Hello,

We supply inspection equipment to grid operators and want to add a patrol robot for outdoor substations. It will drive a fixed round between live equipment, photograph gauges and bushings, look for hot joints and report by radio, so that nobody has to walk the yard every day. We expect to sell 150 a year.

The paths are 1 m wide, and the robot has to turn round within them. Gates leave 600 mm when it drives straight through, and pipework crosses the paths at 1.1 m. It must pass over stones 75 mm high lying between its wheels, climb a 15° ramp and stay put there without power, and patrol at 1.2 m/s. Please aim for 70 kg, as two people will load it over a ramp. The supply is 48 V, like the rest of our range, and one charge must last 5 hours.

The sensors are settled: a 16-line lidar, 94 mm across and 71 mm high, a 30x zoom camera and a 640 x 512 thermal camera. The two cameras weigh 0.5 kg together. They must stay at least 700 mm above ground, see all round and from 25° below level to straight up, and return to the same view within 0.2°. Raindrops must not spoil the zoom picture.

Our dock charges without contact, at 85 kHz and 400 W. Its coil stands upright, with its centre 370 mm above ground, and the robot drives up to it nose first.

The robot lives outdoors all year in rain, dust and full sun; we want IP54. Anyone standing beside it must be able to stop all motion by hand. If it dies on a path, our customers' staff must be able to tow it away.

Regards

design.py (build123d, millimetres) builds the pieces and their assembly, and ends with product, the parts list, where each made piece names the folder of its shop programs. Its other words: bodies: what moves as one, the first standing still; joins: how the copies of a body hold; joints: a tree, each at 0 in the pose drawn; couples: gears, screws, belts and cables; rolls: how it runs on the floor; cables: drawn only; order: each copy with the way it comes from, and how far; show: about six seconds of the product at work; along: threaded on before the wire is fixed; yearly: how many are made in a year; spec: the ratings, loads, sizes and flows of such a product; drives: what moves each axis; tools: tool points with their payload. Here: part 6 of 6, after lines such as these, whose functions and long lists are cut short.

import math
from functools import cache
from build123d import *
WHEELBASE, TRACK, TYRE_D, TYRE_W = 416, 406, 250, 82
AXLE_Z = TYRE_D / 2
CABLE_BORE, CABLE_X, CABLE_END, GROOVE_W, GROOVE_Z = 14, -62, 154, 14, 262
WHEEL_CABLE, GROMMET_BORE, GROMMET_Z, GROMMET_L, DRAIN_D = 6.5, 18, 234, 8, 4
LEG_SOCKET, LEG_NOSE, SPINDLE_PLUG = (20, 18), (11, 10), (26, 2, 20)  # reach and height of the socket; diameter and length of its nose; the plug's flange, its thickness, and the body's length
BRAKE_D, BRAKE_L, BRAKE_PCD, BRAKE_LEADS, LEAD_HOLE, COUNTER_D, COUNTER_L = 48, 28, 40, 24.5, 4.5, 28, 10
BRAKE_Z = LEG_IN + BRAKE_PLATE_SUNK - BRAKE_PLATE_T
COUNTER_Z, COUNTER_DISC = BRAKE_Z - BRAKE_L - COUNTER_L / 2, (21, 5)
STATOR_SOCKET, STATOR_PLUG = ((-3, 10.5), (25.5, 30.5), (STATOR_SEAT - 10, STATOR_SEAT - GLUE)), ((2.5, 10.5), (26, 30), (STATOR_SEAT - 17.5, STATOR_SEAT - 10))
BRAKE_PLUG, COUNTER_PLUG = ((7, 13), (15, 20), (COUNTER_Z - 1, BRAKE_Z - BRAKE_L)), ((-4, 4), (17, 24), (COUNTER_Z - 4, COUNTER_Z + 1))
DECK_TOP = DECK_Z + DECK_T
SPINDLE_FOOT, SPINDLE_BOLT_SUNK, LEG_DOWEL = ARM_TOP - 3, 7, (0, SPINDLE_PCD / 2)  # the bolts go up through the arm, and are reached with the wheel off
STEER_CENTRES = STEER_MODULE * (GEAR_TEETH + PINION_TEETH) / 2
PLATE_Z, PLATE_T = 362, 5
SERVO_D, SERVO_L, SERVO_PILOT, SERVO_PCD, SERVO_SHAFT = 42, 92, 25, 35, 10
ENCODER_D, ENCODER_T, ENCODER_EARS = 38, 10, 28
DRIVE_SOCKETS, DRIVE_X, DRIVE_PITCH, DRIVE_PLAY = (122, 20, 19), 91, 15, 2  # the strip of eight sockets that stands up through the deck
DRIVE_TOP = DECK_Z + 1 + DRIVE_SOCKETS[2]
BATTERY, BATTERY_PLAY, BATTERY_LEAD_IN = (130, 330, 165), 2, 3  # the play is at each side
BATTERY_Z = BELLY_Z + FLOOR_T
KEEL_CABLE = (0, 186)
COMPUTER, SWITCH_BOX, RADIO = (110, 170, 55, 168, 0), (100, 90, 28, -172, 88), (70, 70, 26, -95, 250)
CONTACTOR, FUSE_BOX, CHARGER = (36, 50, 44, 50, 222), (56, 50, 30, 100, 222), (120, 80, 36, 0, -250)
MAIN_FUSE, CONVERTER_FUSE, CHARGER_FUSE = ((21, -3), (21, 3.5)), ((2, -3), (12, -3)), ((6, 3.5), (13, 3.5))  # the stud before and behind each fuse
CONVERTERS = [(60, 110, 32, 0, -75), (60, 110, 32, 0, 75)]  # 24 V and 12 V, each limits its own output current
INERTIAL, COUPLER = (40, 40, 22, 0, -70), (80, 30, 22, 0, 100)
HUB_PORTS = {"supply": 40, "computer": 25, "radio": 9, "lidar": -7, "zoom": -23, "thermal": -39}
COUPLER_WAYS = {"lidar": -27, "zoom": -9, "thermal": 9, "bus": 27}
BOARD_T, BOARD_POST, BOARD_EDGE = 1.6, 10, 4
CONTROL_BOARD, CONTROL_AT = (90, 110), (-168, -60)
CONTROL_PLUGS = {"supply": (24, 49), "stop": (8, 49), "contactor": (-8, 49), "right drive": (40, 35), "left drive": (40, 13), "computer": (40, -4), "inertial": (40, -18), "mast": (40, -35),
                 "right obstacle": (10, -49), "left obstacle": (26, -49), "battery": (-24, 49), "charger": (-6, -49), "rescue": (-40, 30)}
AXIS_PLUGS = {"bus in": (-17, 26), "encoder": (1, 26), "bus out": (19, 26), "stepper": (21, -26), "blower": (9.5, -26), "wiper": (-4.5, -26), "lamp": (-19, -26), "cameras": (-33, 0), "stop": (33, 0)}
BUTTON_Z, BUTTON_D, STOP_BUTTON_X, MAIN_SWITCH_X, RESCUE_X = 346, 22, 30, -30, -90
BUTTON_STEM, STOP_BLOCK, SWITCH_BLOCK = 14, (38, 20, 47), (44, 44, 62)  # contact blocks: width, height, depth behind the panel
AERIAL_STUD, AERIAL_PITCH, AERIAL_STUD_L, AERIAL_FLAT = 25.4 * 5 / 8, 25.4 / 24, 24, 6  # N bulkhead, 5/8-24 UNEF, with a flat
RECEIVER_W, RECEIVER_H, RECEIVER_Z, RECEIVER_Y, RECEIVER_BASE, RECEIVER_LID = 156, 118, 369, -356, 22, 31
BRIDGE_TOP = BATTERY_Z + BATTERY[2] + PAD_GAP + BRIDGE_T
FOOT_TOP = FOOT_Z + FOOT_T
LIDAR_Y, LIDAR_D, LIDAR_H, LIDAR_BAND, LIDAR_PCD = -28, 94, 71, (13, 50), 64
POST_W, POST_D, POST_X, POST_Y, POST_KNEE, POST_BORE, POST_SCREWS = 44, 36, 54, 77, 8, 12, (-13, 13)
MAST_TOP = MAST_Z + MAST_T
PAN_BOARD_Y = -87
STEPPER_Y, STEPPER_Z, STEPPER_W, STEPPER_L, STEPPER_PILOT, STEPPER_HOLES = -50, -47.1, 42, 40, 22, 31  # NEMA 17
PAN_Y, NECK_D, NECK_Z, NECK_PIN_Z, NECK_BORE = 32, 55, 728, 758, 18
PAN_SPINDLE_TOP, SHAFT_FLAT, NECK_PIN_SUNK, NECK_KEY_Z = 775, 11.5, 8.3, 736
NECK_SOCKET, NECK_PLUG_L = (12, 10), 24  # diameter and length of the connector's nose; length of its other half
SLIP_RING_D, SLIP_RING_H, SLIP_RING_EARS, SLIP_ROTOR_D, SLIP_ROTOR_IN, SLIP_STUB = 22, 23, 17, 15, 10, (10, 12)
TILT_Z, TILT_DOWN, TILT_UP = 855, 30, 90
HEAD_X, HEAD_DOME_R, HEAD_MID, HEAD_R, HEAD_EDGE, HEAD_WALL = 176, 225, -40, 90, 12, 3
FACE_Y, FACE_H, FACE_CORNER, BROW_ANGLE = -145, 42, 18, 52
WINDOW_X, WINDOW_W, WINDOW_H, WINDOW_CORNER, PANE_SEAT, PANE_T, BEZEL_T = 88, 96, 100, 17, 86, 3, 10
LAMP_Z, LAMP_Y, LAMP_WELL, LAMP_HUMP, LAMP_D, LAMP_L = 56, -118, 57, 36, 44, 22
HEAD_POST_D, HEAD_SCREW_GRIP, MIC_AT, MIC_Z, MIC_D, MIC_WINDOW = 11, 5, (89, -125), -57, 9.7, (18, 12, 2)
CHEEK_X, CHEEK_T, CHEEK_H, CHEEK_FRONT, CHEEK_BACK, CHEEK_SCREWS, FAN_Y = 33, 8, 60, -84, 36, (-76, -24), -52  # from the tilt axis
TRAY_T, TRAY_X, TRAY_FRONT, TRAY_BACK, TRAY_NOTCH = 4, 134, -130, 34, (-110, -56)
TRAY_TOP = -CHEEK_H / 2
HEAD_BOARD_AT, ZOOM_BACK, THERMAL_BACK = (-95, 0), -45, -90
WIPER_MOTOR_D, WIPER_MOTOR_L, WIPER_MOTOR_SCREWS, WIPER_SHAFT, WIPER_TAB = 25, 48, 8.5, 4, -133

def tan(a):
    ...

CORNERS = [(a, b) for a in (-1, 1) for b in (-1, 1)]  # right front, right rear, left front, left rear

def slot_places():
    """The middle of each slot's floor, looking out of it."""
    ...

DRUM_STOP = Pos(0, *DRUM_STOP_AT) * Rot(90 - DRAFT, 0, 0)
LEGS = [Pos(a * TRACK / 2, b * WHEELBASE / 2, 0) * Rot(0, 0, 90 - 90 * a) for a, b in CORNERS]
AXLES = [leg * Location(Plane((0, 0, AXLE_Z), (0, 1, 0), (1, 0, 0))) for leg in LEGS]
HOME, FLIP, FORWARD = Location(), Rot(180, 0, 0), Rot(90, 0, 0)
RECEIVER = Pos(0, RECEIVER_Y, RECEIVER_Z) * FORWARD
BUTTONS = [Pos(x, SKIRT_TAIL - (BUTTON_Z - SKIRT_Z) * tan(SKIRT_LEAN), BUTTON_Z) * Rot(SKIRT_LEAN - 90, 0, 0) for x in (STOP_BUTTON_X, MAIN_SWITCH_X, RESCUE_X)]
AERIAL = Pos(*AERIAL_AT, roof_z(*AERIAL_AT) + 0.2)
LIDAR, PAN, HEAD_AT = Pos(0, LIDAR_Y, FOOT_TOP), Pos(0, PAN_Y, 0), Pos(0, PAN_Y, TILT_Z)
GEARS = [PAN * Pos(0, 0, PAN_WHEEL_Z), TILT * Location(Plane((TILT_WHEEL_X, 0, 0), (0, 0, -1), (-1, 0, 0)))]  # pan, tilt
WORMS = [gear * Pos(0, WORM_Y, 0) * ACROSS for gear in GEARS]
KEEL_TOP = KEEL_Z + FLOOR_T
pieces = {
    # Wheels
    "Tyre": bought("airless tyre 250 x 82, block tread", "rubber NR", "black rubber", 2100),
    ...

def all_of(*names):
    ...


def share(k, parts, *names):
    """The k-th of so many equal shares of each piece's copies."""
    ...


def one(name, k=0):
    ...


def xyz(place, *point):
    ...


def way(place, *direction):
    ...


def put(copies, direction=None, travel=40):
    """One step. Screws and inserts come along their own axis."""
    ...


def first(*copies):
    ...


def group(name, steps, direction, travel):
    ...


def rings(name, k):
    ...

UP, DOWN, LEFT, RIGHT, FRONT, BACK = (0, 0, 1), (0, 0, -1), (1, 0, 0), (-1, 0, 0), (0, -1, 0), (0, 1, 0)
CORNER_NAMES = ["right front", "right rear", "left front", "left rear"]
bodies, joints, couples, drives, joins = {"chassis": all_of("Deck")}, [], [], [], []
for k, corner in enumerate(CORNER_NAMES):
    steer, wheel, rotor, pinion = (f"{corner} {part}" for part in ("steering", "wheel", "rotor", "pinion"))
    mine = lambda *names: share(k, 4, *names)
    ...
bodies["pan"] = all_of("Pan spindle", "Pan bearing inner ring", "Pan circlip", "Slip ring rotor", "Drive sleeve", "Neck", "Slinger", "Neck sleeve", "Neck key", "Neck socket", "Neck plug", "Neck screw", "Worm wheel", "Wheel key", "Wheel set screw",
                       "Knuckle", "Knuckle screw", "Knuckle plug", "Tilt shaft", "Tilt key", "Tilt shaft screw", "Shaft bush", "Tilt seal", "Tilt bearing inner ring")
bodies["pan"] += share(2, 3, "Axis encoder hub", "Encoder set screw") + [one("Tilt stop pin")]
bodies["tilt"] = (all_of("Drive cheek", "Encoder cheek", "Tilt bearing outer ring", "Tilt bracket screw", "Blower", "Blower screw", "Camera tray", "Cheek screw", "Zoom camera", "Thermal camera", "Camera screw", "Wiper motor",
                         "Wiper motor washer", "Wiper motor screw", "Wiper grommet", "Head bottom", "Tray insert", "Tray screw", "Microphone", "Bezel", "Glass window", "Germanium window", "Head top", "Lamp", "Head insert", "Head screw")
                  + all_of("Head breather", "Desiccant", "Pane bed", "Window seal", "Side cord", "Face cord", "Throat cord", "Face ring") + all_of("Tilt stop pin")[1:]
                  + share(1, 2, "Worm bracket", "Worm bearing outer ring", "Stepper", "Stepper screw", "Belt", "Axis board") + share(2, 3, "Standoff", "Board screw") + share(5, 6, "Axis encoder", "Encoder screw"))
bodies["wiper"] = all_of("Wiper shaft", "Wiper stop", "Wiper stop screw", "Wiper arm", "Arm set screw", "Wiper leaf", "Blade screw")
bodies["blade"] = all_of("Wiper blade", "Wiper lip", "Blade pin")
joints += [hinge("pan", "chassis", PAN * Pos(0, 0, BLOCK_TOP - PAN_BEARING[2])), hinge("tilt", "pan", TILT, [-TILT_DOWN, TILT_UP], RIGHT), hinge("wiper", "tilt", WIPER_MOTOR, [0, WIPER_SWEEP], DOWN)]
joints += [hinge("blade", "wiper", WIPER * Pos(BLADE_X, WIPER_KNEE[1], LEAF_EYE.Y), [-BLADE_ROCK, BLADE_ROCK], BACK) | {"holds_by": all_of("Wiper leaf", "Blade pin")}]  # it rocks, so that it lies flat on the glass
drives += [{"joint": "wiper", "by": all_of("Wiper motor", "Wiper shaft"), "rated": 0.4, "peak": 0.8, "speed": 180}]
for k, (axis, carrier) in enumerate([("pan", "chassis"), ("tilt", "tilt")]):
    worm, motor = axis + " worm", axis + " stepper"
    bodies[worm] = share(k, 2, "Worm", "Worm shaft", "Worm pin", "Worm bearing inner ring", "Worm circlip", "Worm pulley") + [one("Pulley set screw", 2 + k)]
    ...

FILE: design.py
joins += [[copy, one(host), how] for name, host, how in [
    ("Shell block", "Lower shell", "glue"), ("Deck seal", "Deck", "glue"), ("Floor seal", "Deck", "glue"), ("Side seal", "Lower shell", "glue"), ("Seam strip", "Lower shell", "glue"),
    ("Hatch frame", "Lower shell", "glue"), ("Hatch insert", "Hatch frame", "press"), ("Hatch seal", "Hatch", "glue"), ("Bridge dowel", "Deck", "press"),
    ("Aerial plate", "Top shell", "glue"), ("Foot gasket", "Mast foot", "glue"), ("Knuckle plug", "Knuckle", "press"), ("Shaft bush", "Tilt shaft", "press"),
    ("Battery pad", "Mast bridge", "glue"), ("Foot bush", "Mast foot", "press"), ("Receiver insert", "Fascia", "press"), ("Obstacle sensor", "Fascia", "glue"),
    ("Rectifier", "Receiver base", "glue"), ("Coil", "Receiver lid", "glue"), ("Lid insert", "Receiver lid", "press"), ("Drum insert", "Drum", "press"), ("Neck seal", "Drum", "press"),
    ("Drive sleeve", "Pan spindle", "press"), ("Drive sleeve", "Slip ring rotor", "press"), ("Neck socket", "Pan spindle", "glue"), ("Neck plug", "Neck", "glue"), ("Block dowel", "Mast top", "press"),
    ("Slinger", "Neck", "glue"), ("Neck sleeve", "Neck", "glue"), ("Head breather", "Head bottom", "press"), ("Desiccant", "Camera tray", "glue"), ("Blade pin", "Wiper blade", "press"),
    ("Pan bearing outer ring", "Pan block", "press"), ("Pan bearing inner ring", "Pan spindle", "press"), ("Tilt bearing inner ring", "Tilt shaft", "press"),
    ("Side cord", "Head bottom", "glue"), ("Face cord", "Head bottom", "glue"), ("Throat cord", "Head bottom", "glue"),
    ("Tray insert", "Head bottom", "press"), ("Microphone", "Head bottom", "glue"), ("Bezel", "Head bottom", "glue"), ("Lamp", "Head top", "glue"), ("Head insert", "Head top", "press")] for copy in all_of(name)]
joins += [[a, b, how] for ones, others, how in [
    (all_of("Block insert"), all_of("Shell block"), "press"), (all_of("Glass window", "Germanium window"), all_of("Pane bed"), "glue"), (all_of("Pane bed"), all_of("Bezel"), "glue"),
    (all_of("Window seal"), all_of("Bezel"), "glue"), (all_of("Case gasket"), all_of("Drive case"), "glue"), (all_of("Case breather"), all_of("Drive case"), "press"),
    (all_of("Tilt bearing outer ring"), all_of("Drive cheek", "Encoder cheek"), "press"), (all_of("Tilt stop pin"), [one("Worm wheel", 1)] + 2 * all_of("Drive cheek"), "press")] for a, b in zip(ones, others)]


def steering_steps(k):
    """Builds one corner and fits it to the deck."""
    mine, name = lambda *names: share(k, 4, *names), CORNER_NAMES[k]
    out, inward = way(AXLES[k]), way(AXLES[k], *DOWN)
    leg = [
        first(*mine("Leg")), put(mine("Leg grommet"), UP, 60), put(mine("Leg socket"), UP), put(mine("Leg dowel")),
        *group(name + " spindle", [first(*mine("Steering spindle")), put(mine("Spindle grommet"), DOWN), put(mine("Spindle plug"), DOWN), put(mine("Spindle bush"))], UP, 40),
        put(mine("Spindle bolt")), put(mine("Steering stop"), UP), put(mine("Stop screw")),
        put(mine("Wheel stator"), inward), put(mine("Stator socket", "Stator plug"), inward),
        put(mine("Reducer case", "Reducer sun", "Reducer carrier"), out, 30),
        *group(name + " hub", [first(*mine("Wheel housing")), put(rings("Wheel bearing", 2 * k + 1), inward), put(rings("Wheel bearing", 2 * k), inward), put(mine("Wheel seal"), out),
                               put(mine("Wheel shaft"), out, 70), put(mine("Wheel circlip"), inward)], out, 40),
        put(mine("Reducer screw"), travel=60),
        *group(name + " rotor", [first(*mine("Motor shaft")), put(mine("Wheel rotor"), inward, 70), put(rings("Motor bearing", 2 * k), inward, 50), put(rings("Motor bearing", 2 * k + 1), out)], inward, 60),
        *group(name + " brake plate", [first(*mine("Brake plate")), put(mine("Wave washer"), out), put(mine("Lead bush"))], inward, 50),
        put(mine("Brake", "Brake disc", "Brake plug"), inward), put(mine("Brake screw")), put(mine("Motor encoder", "Motor encoder disc", "Encoder plug"), inward), put(mine("Disc set screw"), travel=20),
        put(mine("Brake cover"), inward, 50), put(mine("Cover screw"), travel=60)]
    housing = [first(*mine("Steering housing")), put(mine("Steering seal"), DOWN), put(rings("Steering bearing", 2 * k), UP, 70), put(rings("Steering bearing", 2 * k + 1), UP, 60), put(mine("Steering circlip"), UP),
               put(mine("Plate dowel"))]
    motor = [first(*mine("Motor plate")), put(mine("Steering motor", "Steering motor shaft"), UP), put(mine("Steering motor screw")), put(mine("Steering pinion"), DOWN), put(mine("Pinion set screw"))]
    return [*group(name + " housing", housing, UP, 30), put(mine("Housing bolt")), *group(name + " leg", leg, DOWN, 110),
            {"put": mine("Key"), "path": [way(LEGS[k], 5, 0, 0), [0, 0, 60]]}, put(mine("Steering gear"), UP, 60), put(mine("Slotted nut"), UP),
            *group(name + " steering motor", motor, UP, 60), put(mine("Motor plate screw"), travel=110), put([one("Axis encoder", k), one("Axis encoder hub", k)], UP, 110), put(share(k, 6, "Encoder screw"), travel=110),
            put(one("Encoder set screw", k), travel=20)]


def wheel_steps(k):
    mine, name, out = lambda *names: share(k, 4, *names), CORNER_NAMES[k], way(AXLES[k])
    return [*group(name + " tyre", [first(*mine("Rim")), put(mine("Rim insert")), put(mine("Tyre"), out, 90)], out, 90), put(mine("Rim sleeve")), put(mine("Rim bolt")),
            *group(name + " cap", [first(*mine("Cap")), put(mine("Tab"), out)], out, 30), put(mine("Cap screw"))]


def worm_steps(k):
    mine, far, near = lambda *names: share(k, 2, *names), way(WORMS[k]), way(WORMS[k], *DOWN)
    name = ("pan", "tilt")[k]
    return group(name + " worm drive", [
        first(*mine("Worm bracket")), *group(name + " worm and shaft", [first(*mine("Worm shaft")), put(mine("Worm"), far, 60), put(mine("Worm pin"), travel=20)], far, 90),
        put(rings("Worm bearing", 2 * k), far), put(rings("Worm bearing", 2 * k + 1), near), put(one("Worm circlip", 2 * k), far), put(one("Worm circlip", 2 * k + 1), near),
        put(mine("Stepper", "Stepper shaft"), far, 90), put(mine("Stepper screw")), put(mine("Motor pulley", "Worm pulley"), near),
        put(one("Pulley set screw", k)), put(one("Pulley set screw", 2 + k)),
        {"put": mine("Belt"), "in_place": "wound"}], way(GEARS[k], *FRONT), 60)  # the endless belt is slipped over the pulleys with the stepper slid in


def board_steps(k, board):
    return [put(share(k, 3, "Standoff")), put(board, UP), put(share(k, 3, "Board screw"))]


def drive_side_steps(k):
    """Each case goes up from below with its drive, and is screwed on from outside."""
    mine = lambda *names: share(k, 2, *names)
    case = [first(*mine("Drive case")), put(mine("Case breather")), put(mine("Case gasket"), UP), put(mine("Servo drive")), put(mine("Drive screw"))]
    return [*group(("right", "left")[k] + " drive case", case, DOWN, 40), put(mine("Case screw"), travel=60)]


def every(name, direction=None, travel=40):
    return put(all_of(name), direction, travel)


order = [
    first("Belly end-1"), *[put(copy) for copy in all_of("Belly side")], put("Belly end-2"), put(share(0, 4, "End screw")), put(share(2, 4, "End screw")),
    every("Deck", UP), every("Deck screw"), *drive_side_steps(0), *drive_side_steps(1), every("Tow eye"), every("Tow eye nut"),
    every("Deck seal", UP), every("Floor seal", UP), *[step for k in range(4) for step in steering_steps(k)],
    every("Bridge dowel"),
    *group("bridge", [first("Mast bridge-1"), every("Battery pad", DOWN, 110), every("Pillar", UP), every("Pillar screw"), every("Inertial unit", UP), every("Inertial unit screw"),
                      every("Mast coupler", UP), every("Coupler screw")], UP, 110), every("Bridge screw", travel=100),
    put(all_of("Computer", "Network switch", "Radio", "Contactor", "Fuse box", "Charge controller"), UP, 100), every("Unit screw", travel=80), *board_steps(0, "Control board-1"),
    every("Fascia stay", UP, 130), every("Stay screw"),
    *group("lower shell", [first("Lower shell-1"), every("Seam strip", DOWN, 200), *[step for k in range(4) for step in group(f"shell block {k + 1}", [first(one("Shell block", k)), put(one("Block insert", k))], RIGHT if k > 1 else LEFT, 40)],
                           *group("hatch frame", [first("Hatch frame-1"), put(all_of("Hatch insert")[:5]), put(all_of("Hatch insert")[5:])], FRONT, 40),
                           *[put(copy) for copy in all_of("Side seal")], put([one("Stop button"), *all_of("Main switch", "Rescue socket")], travel=60), put(all_of("Button nut")[:3], way(BUTTONS[0], *DOWN), 60),
                           put([one("Stop contacts"), *all_of("Main switch contacts")], way(BUTTONS[0], *DOWN), 60)], UP, 260), every("Block screw"),
    every("Fascia spacer", UP),
    *group("fascia", [first("Fascia-1"), every("Receiver insert"), every("Receiver sleeve", FRONT), every("Obstacle sensor", FRONT),
                      *group("receiver", [first("Receiver base-1"), every("Rectifier", FRONT), *group("receiver lid", [first("Receiver lid-1"), every("Lid insert"), every("Coil", BACK)], FRONT, 30), every("Lid screw")], FRONT, 40),
                      every("Receiver bolt", travel=70)], FRONT, 90), every("Stay bolt", travel=70), every("Fascia screw"), {"put": all_of("Fascia nut"), "path": [[0, 0, 40], [0, 40, 0], [0, 0, 120]]},
    *[step for k in range(4) for step in wheel_steps(k)],
    *group("mast", [
        first("Mast top-1"), every("Block dowel"), put(all_of("Slip ring", "Slip ring rotor"), UP), every("Slip ring screw"),
        *group("pan bearings", [first("Pan block-1"), put(rings("Pan bearing", 0), UP), put(rings("Pan bearing", 1), UP), every("Keeper screw"), every("Pan spindle", UP, 60), every("Pan circlip", DOWN, 60),
                                put(share(4, 6, "Axis encoder", "Axis encoder hub"), DOWN, 50), put(share(4, 6, "Encoder screw"), travel=50), put("Encoder set screw-5"), every("Drive sleeve", DOWN),
                                put("Wheel key-1", LEFT), put("Worm wheel-1", UP, 100), put("Wheel set screw-1"), every("Neck key", LEFT), every("Neck socket", UP)], UP, 50),
        every("Pan block screw"), *worm_steps(0), every("Pan bracket screw"), *board_steps(1, "Axis board-1"), every("Mast post", DOWN), every("Post top screw"),
        *group("drum", [first("Drum-1"), every("Drum insert", travel=110), every("Drum standoff", travel=110), every("Neck seal", DOWN, 130),
                         put("Stop button-2"), put("Button nut-4", way(DRUM_STOP, *DOWN)), put("Stop contacts-2", way(DRUM_STOP, *DOWN))], UP, 170), every("Drum screw", travel=90),
        *group("lidar", [first("Mast foot-1"), every("Foot bush"), put(all_of("Lidar base", "Lidar window", "Lidar lid"), UP), every("Lidar screw")], DOWN, 90), every("Post foot screw"), every("Foot gasket", DOWN),
        *group("top shell", [first("Top shell-1"), every("Aerial plate", DOWN, 130), put(all_of("Aerial foot", "Aerial radome"), UP), every("Aerial nut", DOWN, 130)], DOWN, 240),
        every("Roof sleeve", DOWN, 130), every("Roof frame", DOWN, 130), every("Roof screw", travel=130)], UP, 130),
    every("Foot screw"),
    *group("head", [
        first("Knuckle-1"), *group("tilt shaft", [first("Tilt shaft-1"), every("Tilt key", BACK)], LEFT, 90), every("Tilt shaft screw"), every("Shaft bush", travel=70), every("Knuckle plug"),
        *[put(copy, travel=50) for copy in all_of("Tilt seal")],
        *group("drive cheek", [first("Drive cheek-1"), put(rings("Tilt bearing", 0), RIGHT), put(all_of("Tilt stop pin")[1:])], LEFT, 40), put("Wheel key-2", DOWN),
        *group("tilt wheel", [first("Worm wheel-2"), put("Tilt stop pin-1")], LEFT, 40), put("Wheel set screw-2"), *worm_steps(1), every("Tilt bracket screw"),
        *group("encoder cheek", [first("Encoder cheek-1"), put(rings("Tilt bearing", 1), LEFT), every("Blower", RIGHT), every("Blower screw")], RIGHT, 40),
        put(share(5, 6, "Axis encoder", "Axis encoder hub"), RIGHT), put(share(5, 6, "Encoder screw")), put("Encoder set screw-6"),
        *group("camera tray", [first("Camera tray-1"), put(all_of("Wiper motor", "Wiper shaft"), BACK), every("Wiper motor washer"), every("Wiper motor screw"), every("Wiper stop"), every("Wiper stop screw"), every("Wiper grommet"),
                               put(all_of("Zoom camera", "Thermal camera"), UP), every("Camera screw"), every("Desiccant", UP),
                               *board_steps(2, "Axis board-2")], DOWN, 170), every("Cheek screw"),
        *group("head bottom", [first("Head bottom-1"), every("Tray insert", travel=90), every("Microphone", UP, 120), every("Head breather"),
                               *[step for k, pane in enumerate(all_of("Glass window", "Germanium window"))
                                 for step in group(f"window {k + 1}", [first(one("Bezel", k)), put(one("Pane bed", k), FRONT), put(pane, FRONT)], FRONT, 20)],
                               every("Window seal", UP), put(all_of("Side cord", "Face cord", "Throat cord"), UP, 60)], DOWN, 190),
        every("Tray screw", travel=90),
        *group("neck", [first("Neck-1"), every("Slinger", DOWN), every("Neck sleeve", DOWN), every("Neck plug", DOWN, 80)], DOWN, 90), every("Knuckle screw", travel=60),
        *group("head top", [first("Head top-1"), every("Head insert"), every("Lamp", FRONT, 60)], UP, 70), every("Head screw", travel=140), every("Face ring", FRONT),
        *group("wiper", [first("Wiper arm-1"), every("Wiper leaf", BACK), every("Blade screw"), put(all_of("Wiper blade", "Wiper lip"), BACK), every("Blade pin", DOWN)], FRONT, 20), every("Arm set screw")], UP, 60),
    every("Neck screw"),
    # The battery goes in last, from below, standing on the keel; with the robot on a stand it comes out the same way, and roof, mast and bridge stay in place.
    *group("keel", [first("Keel floor-1"), put(all_of("Converter 24 V", "Converter 12 V"), UP), every("Converter screw"), every("Keel side", UP), every("Keel screw"),
                    every("Battery floor", UP), every("Floor screw"), every("Battery", UP)], DOWN, 420), put(share(1, 4, "End screw")), put(share(3, 4, "End screw")),
    *group("hatch", [first("Hatch-1"), every("Hatch seal", FRONT)], BACK, 40), put(all_of("Hatch screw")[:5]), put(all_of("Hatch screw")[5:])]


def run(*points, body="chassis", frame=HOME):
    return [(body, (frame * Pos(*p)).position) for p in points]


def cable(d, finish, corners, wide=()):
    """A cable along straight runs; its first corners are rounded to the radii in wide, and the others to 3.4 diameters."""
    ways = [(b - a).normalized() for (_, a), (_, b) in zip(corners, corners[1:])]
    through = [(*corners[0], ways[0])]
    for (body, corner), before, after, radius in zip(corners[1:], ways, ways[1:], [*wide, *[3.4 * d] * len(ways)]):
        cut = radius * tan(before.get_angle(after) / 2)
        through += [(body, corner - before * cut, before), (body, corner + after * cut, after)] if cut > 0.01 else [(body, corner, after)]
    through.append((*corners[-1], ways[-1]))
    return {"d": d, "finish": finish, "through": [[body, [round(v, 2) for v in at], [round(v, 3) + 0.0 for v in heading]] for body, at, heading in through]}


def lane(start, z, *plan):
    """Straight up from start to the height z, and level along the plan's corners; a last corner with a height of its own is reached straight up or down."""
    level = [start, *[(*p[:2], z) for p in (start, *plan)]]
    return level + [p for p in plan[-1:] if len(p) > 2 and abs(p[2] - z) > 0.01]


def socket(unit, x, y=0, base=DECK_TOP):
    return unit[3] + x, unit[4] + y, base + unit[2] + 3


def plug(name, board=0, shift=0):
    x, y = (AXIS_PLUGS if board else CONTROL_PLUGS)[name]
    at = [(*CONTROL_AT, DECK_TOP), (0, PAN_BOARD_Y, MAST_TOP), (*HEAD_BOARD_AT, TRAY_TOP)][board]
    return at[0] + x, at[1] + y + shift, at[2] + BOARD_POST + BOARD_T


def drive_plug(side, k, shift=0):
    """The k-th socket from the strip's middle: 1 wheel, 2 steering motor, 3 steering encoder, each fore and aft; -4 control, 4 supply."""
    return side * (DRIVE_X + shift), math.copysign(abs(k) - 0.5, k) * DRIVE_PITCH, DRIVE_TOP


def hub_port(name):
    return socket(SWITCH_BOX, HUB_PORTS[name])


def coupler_in(name, y):
    """The last run to the coupler's front, from y."""
    return (COUPLER_WAYS[name], y), (COUPLER_WAYS[name], COUPLER[4] - COUPLER[1] / 2)


def mast_loop(name, y, z):
    """From the coupler back, up to z and forward to y: the slack lets the plug be drawn through the hatch, or the roof be lifted 150 mm."""
    x = COUPLER_WAYS[name]
    return [*lane(socket(COUPLER, x, base=BRIDGE_TOP), 450, (x, 215)), (x, 215, z), (x, y, z)]


def in_head(*points):
    return run(*points, body="tilt", frame=HEAD_AT)


def up_the_neck(x, y, side):
    """From the plug in the neck, forward through the knuckle, and out of one end of the tilt shaft. Nothing clamps it, so it takes the tilt's twist over 250 mm."""
    z = TILT_Z + y
    return run((x, y, PAN_SPINDLE_TOP + 1 + NECK_PLUG_L), (x, y, z), (x, HEAD_MID, z), (side * 40, HEAD_MID, z), body="pan", frame=PAN)


def converter(k, x):
    return socket(CONVERTERS[k], x, base=KEEL_TOP)


POWER, MINUS, SIGNAL, NETWORK = "orange rubber", "brown rubber", "black rubber", "blue rubber"
KEEL_Y, PACK_Y, PACK_Z, LOOP_Z = KEEL_CABLE[1], BATTERY[1] / 2 - 7, BATTERY_Z + BATTERY[2] + 10, 494
NECK_CABLES, ARCH_Z, ARCH_R = [(-1.5, -2), (-1.5, 2), (2.2, 0)], 462, 65
STOP_TERMINALS = xyz(BUTTONS[0], 0, -STOP_BLOCK[1] / 2, -32)
SWITCH_IN, SWITCH_OUT = (xyz(BUTTONS[1], x, -SWITCH_BLOCK[1] / 2, -44) for x in (-12, 12))
SOCKET_X, SOCKET_Z = -STEER_CENTRES - SERVO_D / 2 - 5, PLATE_Z + PLATE_T + 68

#   48 V, 40 A: battery, main fuse, main switch and contactor in single cores of 6 mm2, then 4 mm2 to each servo drive; the minus cores meet at the bar in the fuse box.
#   48 V, 10 A: from the contactor's input through the second fuse to both converters. This and all cables below hold both poles.
#   54.6 V, 7 A: coil, rectifier and charge controller, then through the third fuse (10 A) to the main switch's battery side. Switched off on the dock, the robot is dead and only the pack is charged.
#   24 V, 7 A: converter to the control board and its fuse. Each branch has its own behind that: 2 A for the brakes, and self-resetting ones of 0.5 A for the contactor's coil
#     and for each drive's logic, and of 0.2 A for the inertial unit and for each obstacle sensor.
#   24 V to the mast, twice: behind 2 A for the boards, cameras, lamp and blower, and behind 3 A and the stop relay for the motors of pan, tilt and wiper.
#   12 V, 10 A: converter to computer and hub; the hub feeds radio and lidar over their network cables.
#   12 V, 2 A in the head: made on the axis board, for the cameras.
#   24 V from outside, at the rescue socket: through diodes to the four brakes only.
# Loads
#   Wheel motor (4 A, 11 A peak), its brake (0.4 A) and its encoder: the servo drive of that side, by a hybrid cable (3 x 0.75, 2 x 0.25 and 2 screened pairs) through spindle and leg.
#     It is a torsion cable, good for 360 degrees a metre; the free arch from the drive to the spindle's grommet is 0.47 m long and takes the steering's 95 degrees.
#     It ends in the spindle's plug. The leg's own harness runs from the socket in the arm to keyed plugs at stator, brake and encoder; crimped contacts latch into their housings after threading.
#   Steering motor (2.2 A, 5 A peak): the same drive, by a hybrid cable. Steering encoder: the drive's second feedback input.
#   Stop buttons: two closed contacts each, in series with the other button's, into the control board; the upper button's leads run through the drum's axis board and the mast's bus cable. Each button opens both pairs of contacts: one pair drops the contactor and the stop relay, and so cuts all eleven motors; the other pair opens the brakes' supply and the drives' enable.
#   Obstacle sensors, inertial unit, computer, battery, charge controller, servo drives and both axis boards: the control board's inputs and CAN bus.
#   Pan stepper (1.5 A), pan encoder and upper stop button: the axis board in the drum. Its bus goes on through the slip ring and the neck's connector; its other sockets stay empty.
#   Tilt stepper (1.5 A), tilt encoder, wiper (0.3 A), lamp and blower: the axis board in the head.
#   Cameras: 12 V from that board, and two network pairs each through the slip ring, by its own lead and coupler to its own port of the hub. Microphone: the thermal camera's audio input.
cables = [
    cable(6, POWER, run(*lane((20, PACK_Y, PACK_Z), 422, socket(FUSE_BOX, *MAIN_FUSE[0])))),
    cable(6, MINUS, run(*lane((8, PACK_Y, PACK_Z), 446, socket(FUSE_BOX, -3, 3)))),
    cable(6, POWER, run(*lane(socket(FUSE_BOX, *MAIN_FUSE[1]), 400, SWITCH_IN))),
    cable(6, POWER, run(*lane(SWITCH_OUT, 391, socket(CONTACTOR, 11, 3)))),
    *[cable(5, POWER, run(*lane(socket(CONTACTOR, x, -3), 385, (side * (DRIVE_X + 3.5), 178, 340)), *lane(drive_plug(side, 4, 3.5), 340)[::-1])) for side, x in ((-1, -11), (1, 0))],
    *[cable(5, MINUS, run(*lane(socket(FUSE_BOX, x, 3), z, (side * (DRIVE_X - 3.5), 164, 340)), *lane(drive_plug(side, 4, -3.5), 340)[::-1])) for side, x, z in ((-1, -21, 406), (1, -12, 395))],
    cable(5, POWER, run(*lane(socket(CONTACTOR, 11, -3), 374, socket(FUSE_BOX, *CONVERTER_FUSE[0])))),
    cable(5, POWER, run(*lane(socket(FUSE_BOX, *CONVERTER_FUSE[1]), 366, (112, KEEL_Y - 2), (5, KEEL_Y, 205)), (5, CONVERTERS[1][4], 205), converter(1, 5))),
    cable(5, POWER, run(*lane(converter(1, 22), 202, converter(0, 22)))),
    cable(5, POWER, run(*lane(socket(CHARGER, 40), 376, (109, -170), (109, 190), socket(FUSE_BOX, *CHARGER_FUSE[0])))),
    cable(4, POWER, run(*lane(socket(FUSE_BOX, *CHARGER_FUSE[1]), 414, SWITCH_IN))),
    cable(3, SIGNAL, run(*lane(plug("charger"), 362, (-120, -150), (-94, -176), (-94, -250), socket(CHARGER, -40)))),
    cable(3, SIGNAL, run(*lane(plug("battery"), 484, (-60, 30), (-20, 30), (-24, PACK_Y, PACK_Z)))),
    cable(3, POWER, run(*lane(plug("rescue"), 402, (-128, 10), (-128, 296), (RESCUE_X, 296, BUTTON_Z)), xyz(BUTTONS[2], 0, 0, -BUTTON_STEM))),
    cable(5, POWER, run(xyz(RECEIVER, 0, 0, 5), (0, CHARGER[4], RECEIVER_Z), socket(CHARGER, 0))),
    cable(4, POWER, run((30, 0, 19), (30, 0, RECEIVER_BASE + RECEIVER_LID - 12), frame=RECEIVER)),
    cable(4, POWER, run(*lane(converter(0, -14), 212, (-14, KEEL_Y, 344)), (-112, KEEL_Y, 344), (-112, 20, 344), (*plug("supply")[:2], 344), plug("supply"))),
    cable(4, POWER, run(*lane(converter(1, -5), 205, (-5, KEEL_Y, 358)), (-120, KEEL_Y, 358), (-120, 120, 358), (*hub_port("supply")[:2], 358), hub_port("supply"))),
    cable(4, POWER, run(*lane(converter(1, 14), 205, (14, KEEL_Y, 330)), (104, KEEL_Y, 330), (104, 60, 330), *lane(socket(COMPUTER, -33), 385, (104, 60))[::-1])),
    cable(3, SIGNAL, run(*lane(plug("stop"), 370, (-104, 30), (-104, 260), (STOP_BUTTON_X, 260), STOP_TERMINALS))),
    cable(3, SIGNAL, run(*lane(plug("contactor"), 378, (-98, 44), (-98, 240), (20, 240), socket(CONTACTOR, -8, 4)))),
    cable(4, SIGNAL, run(*lane(plug("right drive"), 345, drive_plug(-1, -4)))),
    cable(4, SIGNAL, run(*lane(plug("left drive"), 450, (-60, -47), (102, -82, 345)), *lane(drive_plug(1, -4), 345)[::-1])),
    cable(3, SIGNAL, run(*lane(plug("computer"), 468, socket(COMPUTER, -18)))),
    cable(3, SIGNAL, run(*lane(plug("inertial"), 443, socket(INERTIAL, 0, base=BRIDGE_TOP)))),
    *[cable(3, SIGNAL, run(*lane(plug(name), z, (x, -135), (x, -278), (0.8 * slot.position.X, -278)), xyz(slot, 0, 0, -31), xyz(slot)))
      for name, z, x, slot in zip(("right obstacle", "left obstacle"), (348, 382), (-114, -104), slot_places())],
    cable(4, NETWORK, run(*lane(hub_port("computer"), 474, (-80, 40), socket(COMPUTER, 17)))),
    cable(4, NETWORK, run(*lane(hub_port("radio"), 394, (-112, 130), socket(RADIO, 10)))),
    *[cable(d, NETWORK, run(*lane(hub_port(name), 414, (hub_port(name)[0], y), *coupler_in(name, y)))) for name, d, y in (("lidar", 5, 50), ("zoom", 4, 43), ("thermal", 4, 36))],
    cable(5, SIGNAL, run(*lane(plug("mast"), 414, (-50, -95), (-50, 26), *coupler_in("bus", 26)))),
    cable(5, NETWORK, run(*mast_loop("lidar", POST_Y - 30, LOOP_Z - 8), (0, LIDAR_Y, LOOP_Z - 8), (0, LIDAR_Y, FOOT_TOP))),
    cable(3, SIGNAL, run(*lane(socket(RADIO, -15), 470, xyz(AERIAL, 0, 0, -AERIAL_STUD_L)))),
    *[cable(4, NETWORK, run(*mast_loop(name, y, LOOP_Z), (-POST_X, y, LOOP_Z), (-POST_X, y, 630), (shift, y, 630), (shift, PAN_Y + SLIP_RING_D / 2, 630)))
      for name, shift in (("zoom", 2.1), ("thermal", -2.1)) for y in [POST_Y + shift]],
    cable(5, SIGNAL, run(*mast_loop("bus", POST_Y, LOOP_Z), (POST_X, POST_Y, LOOP_Z), (POST_X, POST_Y, 674), (56, -66, 674), (*plug("bus in", 1)[:2], 674), plug("bus in", 1))),
    cable(3.5, SIGNAL, run(*lane(plug("bus out", 1), 644, (46, -62)), (40, -16, 628), (7, 23.5, 628))),
    cable(2.5, SIGNAL, run(*lane(plug("encoder", 1), 652, (36, -61), (36, -8), (13.4, 18.6)))),
    cable(3, SIGNAL, run(*lane(plug("stepper", 1), 662, (46, -90), (46, PAN_Y + STEPPER_Y), (18, PAN_Y + STEPPER_Y)))),
    cable(3, SIGNAL, run(*lane(plug("stop", 1), 648, xyz(DRUM_STOP, 0, -STOP_BLOCK[1] / 2, -32)))),
    *[cable(3.5, finish, run((*at, MAST_TOP + SLIP_RING_H + SLIP_STUB[1]), (*at, PAN_SPINDLE_TOP - NECK_SOCKET[1]), body="pan", frame=PAN)) for at, finish in zip(NECK_CABLES, (SIGNAL, NETWORK, NETWORK))],
    cable(3.5, SIGNAL, up_the_neck(*NECK_CABLES[0], -1) + in_head((-65, HEAD_MID, -2), (-65, 2, 2), (*plug("bus in", 2)[:2], 10), plug("bus in", 2))),
    cable(3.5, NETWORK, up_the_neck(*NECK_CABLES[1], -1) + in_head(*lane((-80, HEAD_MID, 2), 44, (-80, -70, 30)))),
    cable(3.5, NETWORK, up_the_neck(*NECK_CABLES[2], 1) + in_head((WINDOW_X, HEAD_MID, 0), (WINDOW_X, THERMAL_BACK, 0))),
    cable(3, SIGNAL, in_head(*lane(plug("stepper", 2), 36, (-57, -46), (-57, -78), (102, -78, 12)), (102, HEAD_MID - STEPPER_Y - STEPPER_W / 2, 12))),
    cable(2.5, SIGNAL, in_head(*lane(plug("encoder", 2), 31, (-46, HEAD_MID, ENCODER_D / 2)))),
    cable(3, SIGNAL, in_head(*lane(plug("wiper", 2), 52, (-46, -70), (0, -70, 0)), (0, WIPER_TAB + TRAY_T + WIPER_MOTOR_L, 0))),
    cable(2.5, SIGNAL, in_head(*lane(plug("lamp", 2), LAMP_Z + 4, (-50, -76), (0, -76), (0, LAMP_Y + LAMP_L)))),
    cable(2.5, SIGNAL, in_head(*lane(plug("blower", 2), 22, (-57, -36), (-57, -72), (-46, HEAD_MID + FAN_Y, 5)))),
    cable(2.5, SIGNAL, in_head(*lane(plug("cameras", 2, -2.5), 10, (-107, -16), (-107, ZOOM_BACK)))),
    cable(2.5, SIGNAL, in_head(*lane(plug("cameras", 2, 2.5), 42, (-100, -86), (50, -86), (78, -102, 24)))),
    cable(2.5, SIGNAL, in_head(*lane((*MIC_AT, MIC_Z + 4.6), -43, (140, -114, 0)), (WINDOW_X + 23, -114, 0))),
]
for (a, b), leg, axle, corner in zip(CORNERS, LEGS, AXLES, CORNER_NAMES):
    x, y = a * TRACK / 2, b * WHEELBASE / 2
    turning, in_leg = ({"body": corner + " steering", "frame": frame} for frame in (leg, axle))
    cables += [
        cable(WHEEL_CABLE, POWER, run(*lane(drive_plug(a, b), ARCH_Z, (x, y))) + run((0, 0, SPINDLE_FOOT + SPINDLE_PLUG[2]), **turning), (ARCH_R, ARCH_R)),
        cable(WHEEL_CABLE, POWER, run((-LEG_SOCKET[0], 0, GROOVE_Z + 14), (CABLE_X, 0, GROOVE_Z + 14), (CABLE_X, 0, AXLE_Z + STATOR_SOCKET[1][1]), **turning), (4 * WHEEL_CABLE,)),
        cable(3, POWER, run((6.5, STATOR_PLUG[1][0], -71), (6.5, 22, -71), **in_leg)),
        cable(3, SIGNAL, run((0, 27, STATOR_SOCKET[2][0]), (0, 27, -69), (0, BRAKE_LEADS, -74), (0, BRAKE_LEADS, BRAKE_Z), (0, 23.2, -86), (0, 22.4, COUNTER_PLUG[2][1]), **in_leg)),
        cable(2, SIGNAL, run((0, 22.5, COUNTER_Z + 3), (BRAKE_PLUG[0][0], 18.5, COUNTER_Z + 3), **in_leg)),
        cable(5, POWER, run(*lane(drive_plug(a, 2 * b), SOCKET_Z, (a * DRIVE_X, y), xyz(leg, SOCKET_X, 0, SOCKET_Z)))),
        cable(3, SIGNAL, run(*lane(drive_plug(a, 3 * b), 424, (a * DRIVE_X, 140 * b), (x + 12 * a, 140 * b), (x + 12 * a, y - 12 * b, PLATE_Z + PLATE_T + ENCODER_T))))]

SPIN = math.degrees(math.atan(WHEELBASE / TRACK))  # each axle points at the robot's middle
steered = lambda *angles: {f"{corner} steering": a for corner, a in zip(CORNER_NAMES, angles)}

product = {
    "name": "Substation inspection robot",
    "yearly": 150,
    "pieces": pieces,
    "bodies": bodies,
    "joins": joins,
    "joints": joints,
    "couples": couples,
    "drives": drives,
    "rolls": {"along": [0, -1, 0], "wheels": [[f"{corner} wheel", one("Tyre", k)] for k, corner in enumerate(CORNER_NAMES)]},
    "tools": [{"on": "Camera tray-1", "at": xyz(HEAD_AT, 0, FACE_Y, 0), "payload_kg": 0.5}],
    "cables": cables,
    "order": order,
    "show": [
        {"move": {"roll": 400}, "seconds": 1.5},
        {"move": {"pan": 60, "tilt": 45}, "seconds": 1.5},
        {"move": {"wiper": 45}, "seconds": 0.4},
        {"move": {"wiper": 0, **steered(SPIN, -SPIN, -SPIN, SPIN)}, "seconds": 0.6},
        {"move": {"pan": 0, "tilt": -25, **steered(90, -90, -90, 90)}, "seconds": 1.6},
        {"move": {"tilt": 0, **steered(0, 0, 0, 0)}, "seconds": 0.8},
        {"move": {"roll": 700}, "seconds": 1.1},
    ],
    "spec": {"grams": 70000, "volts": 48, "run_hours": 5},
}
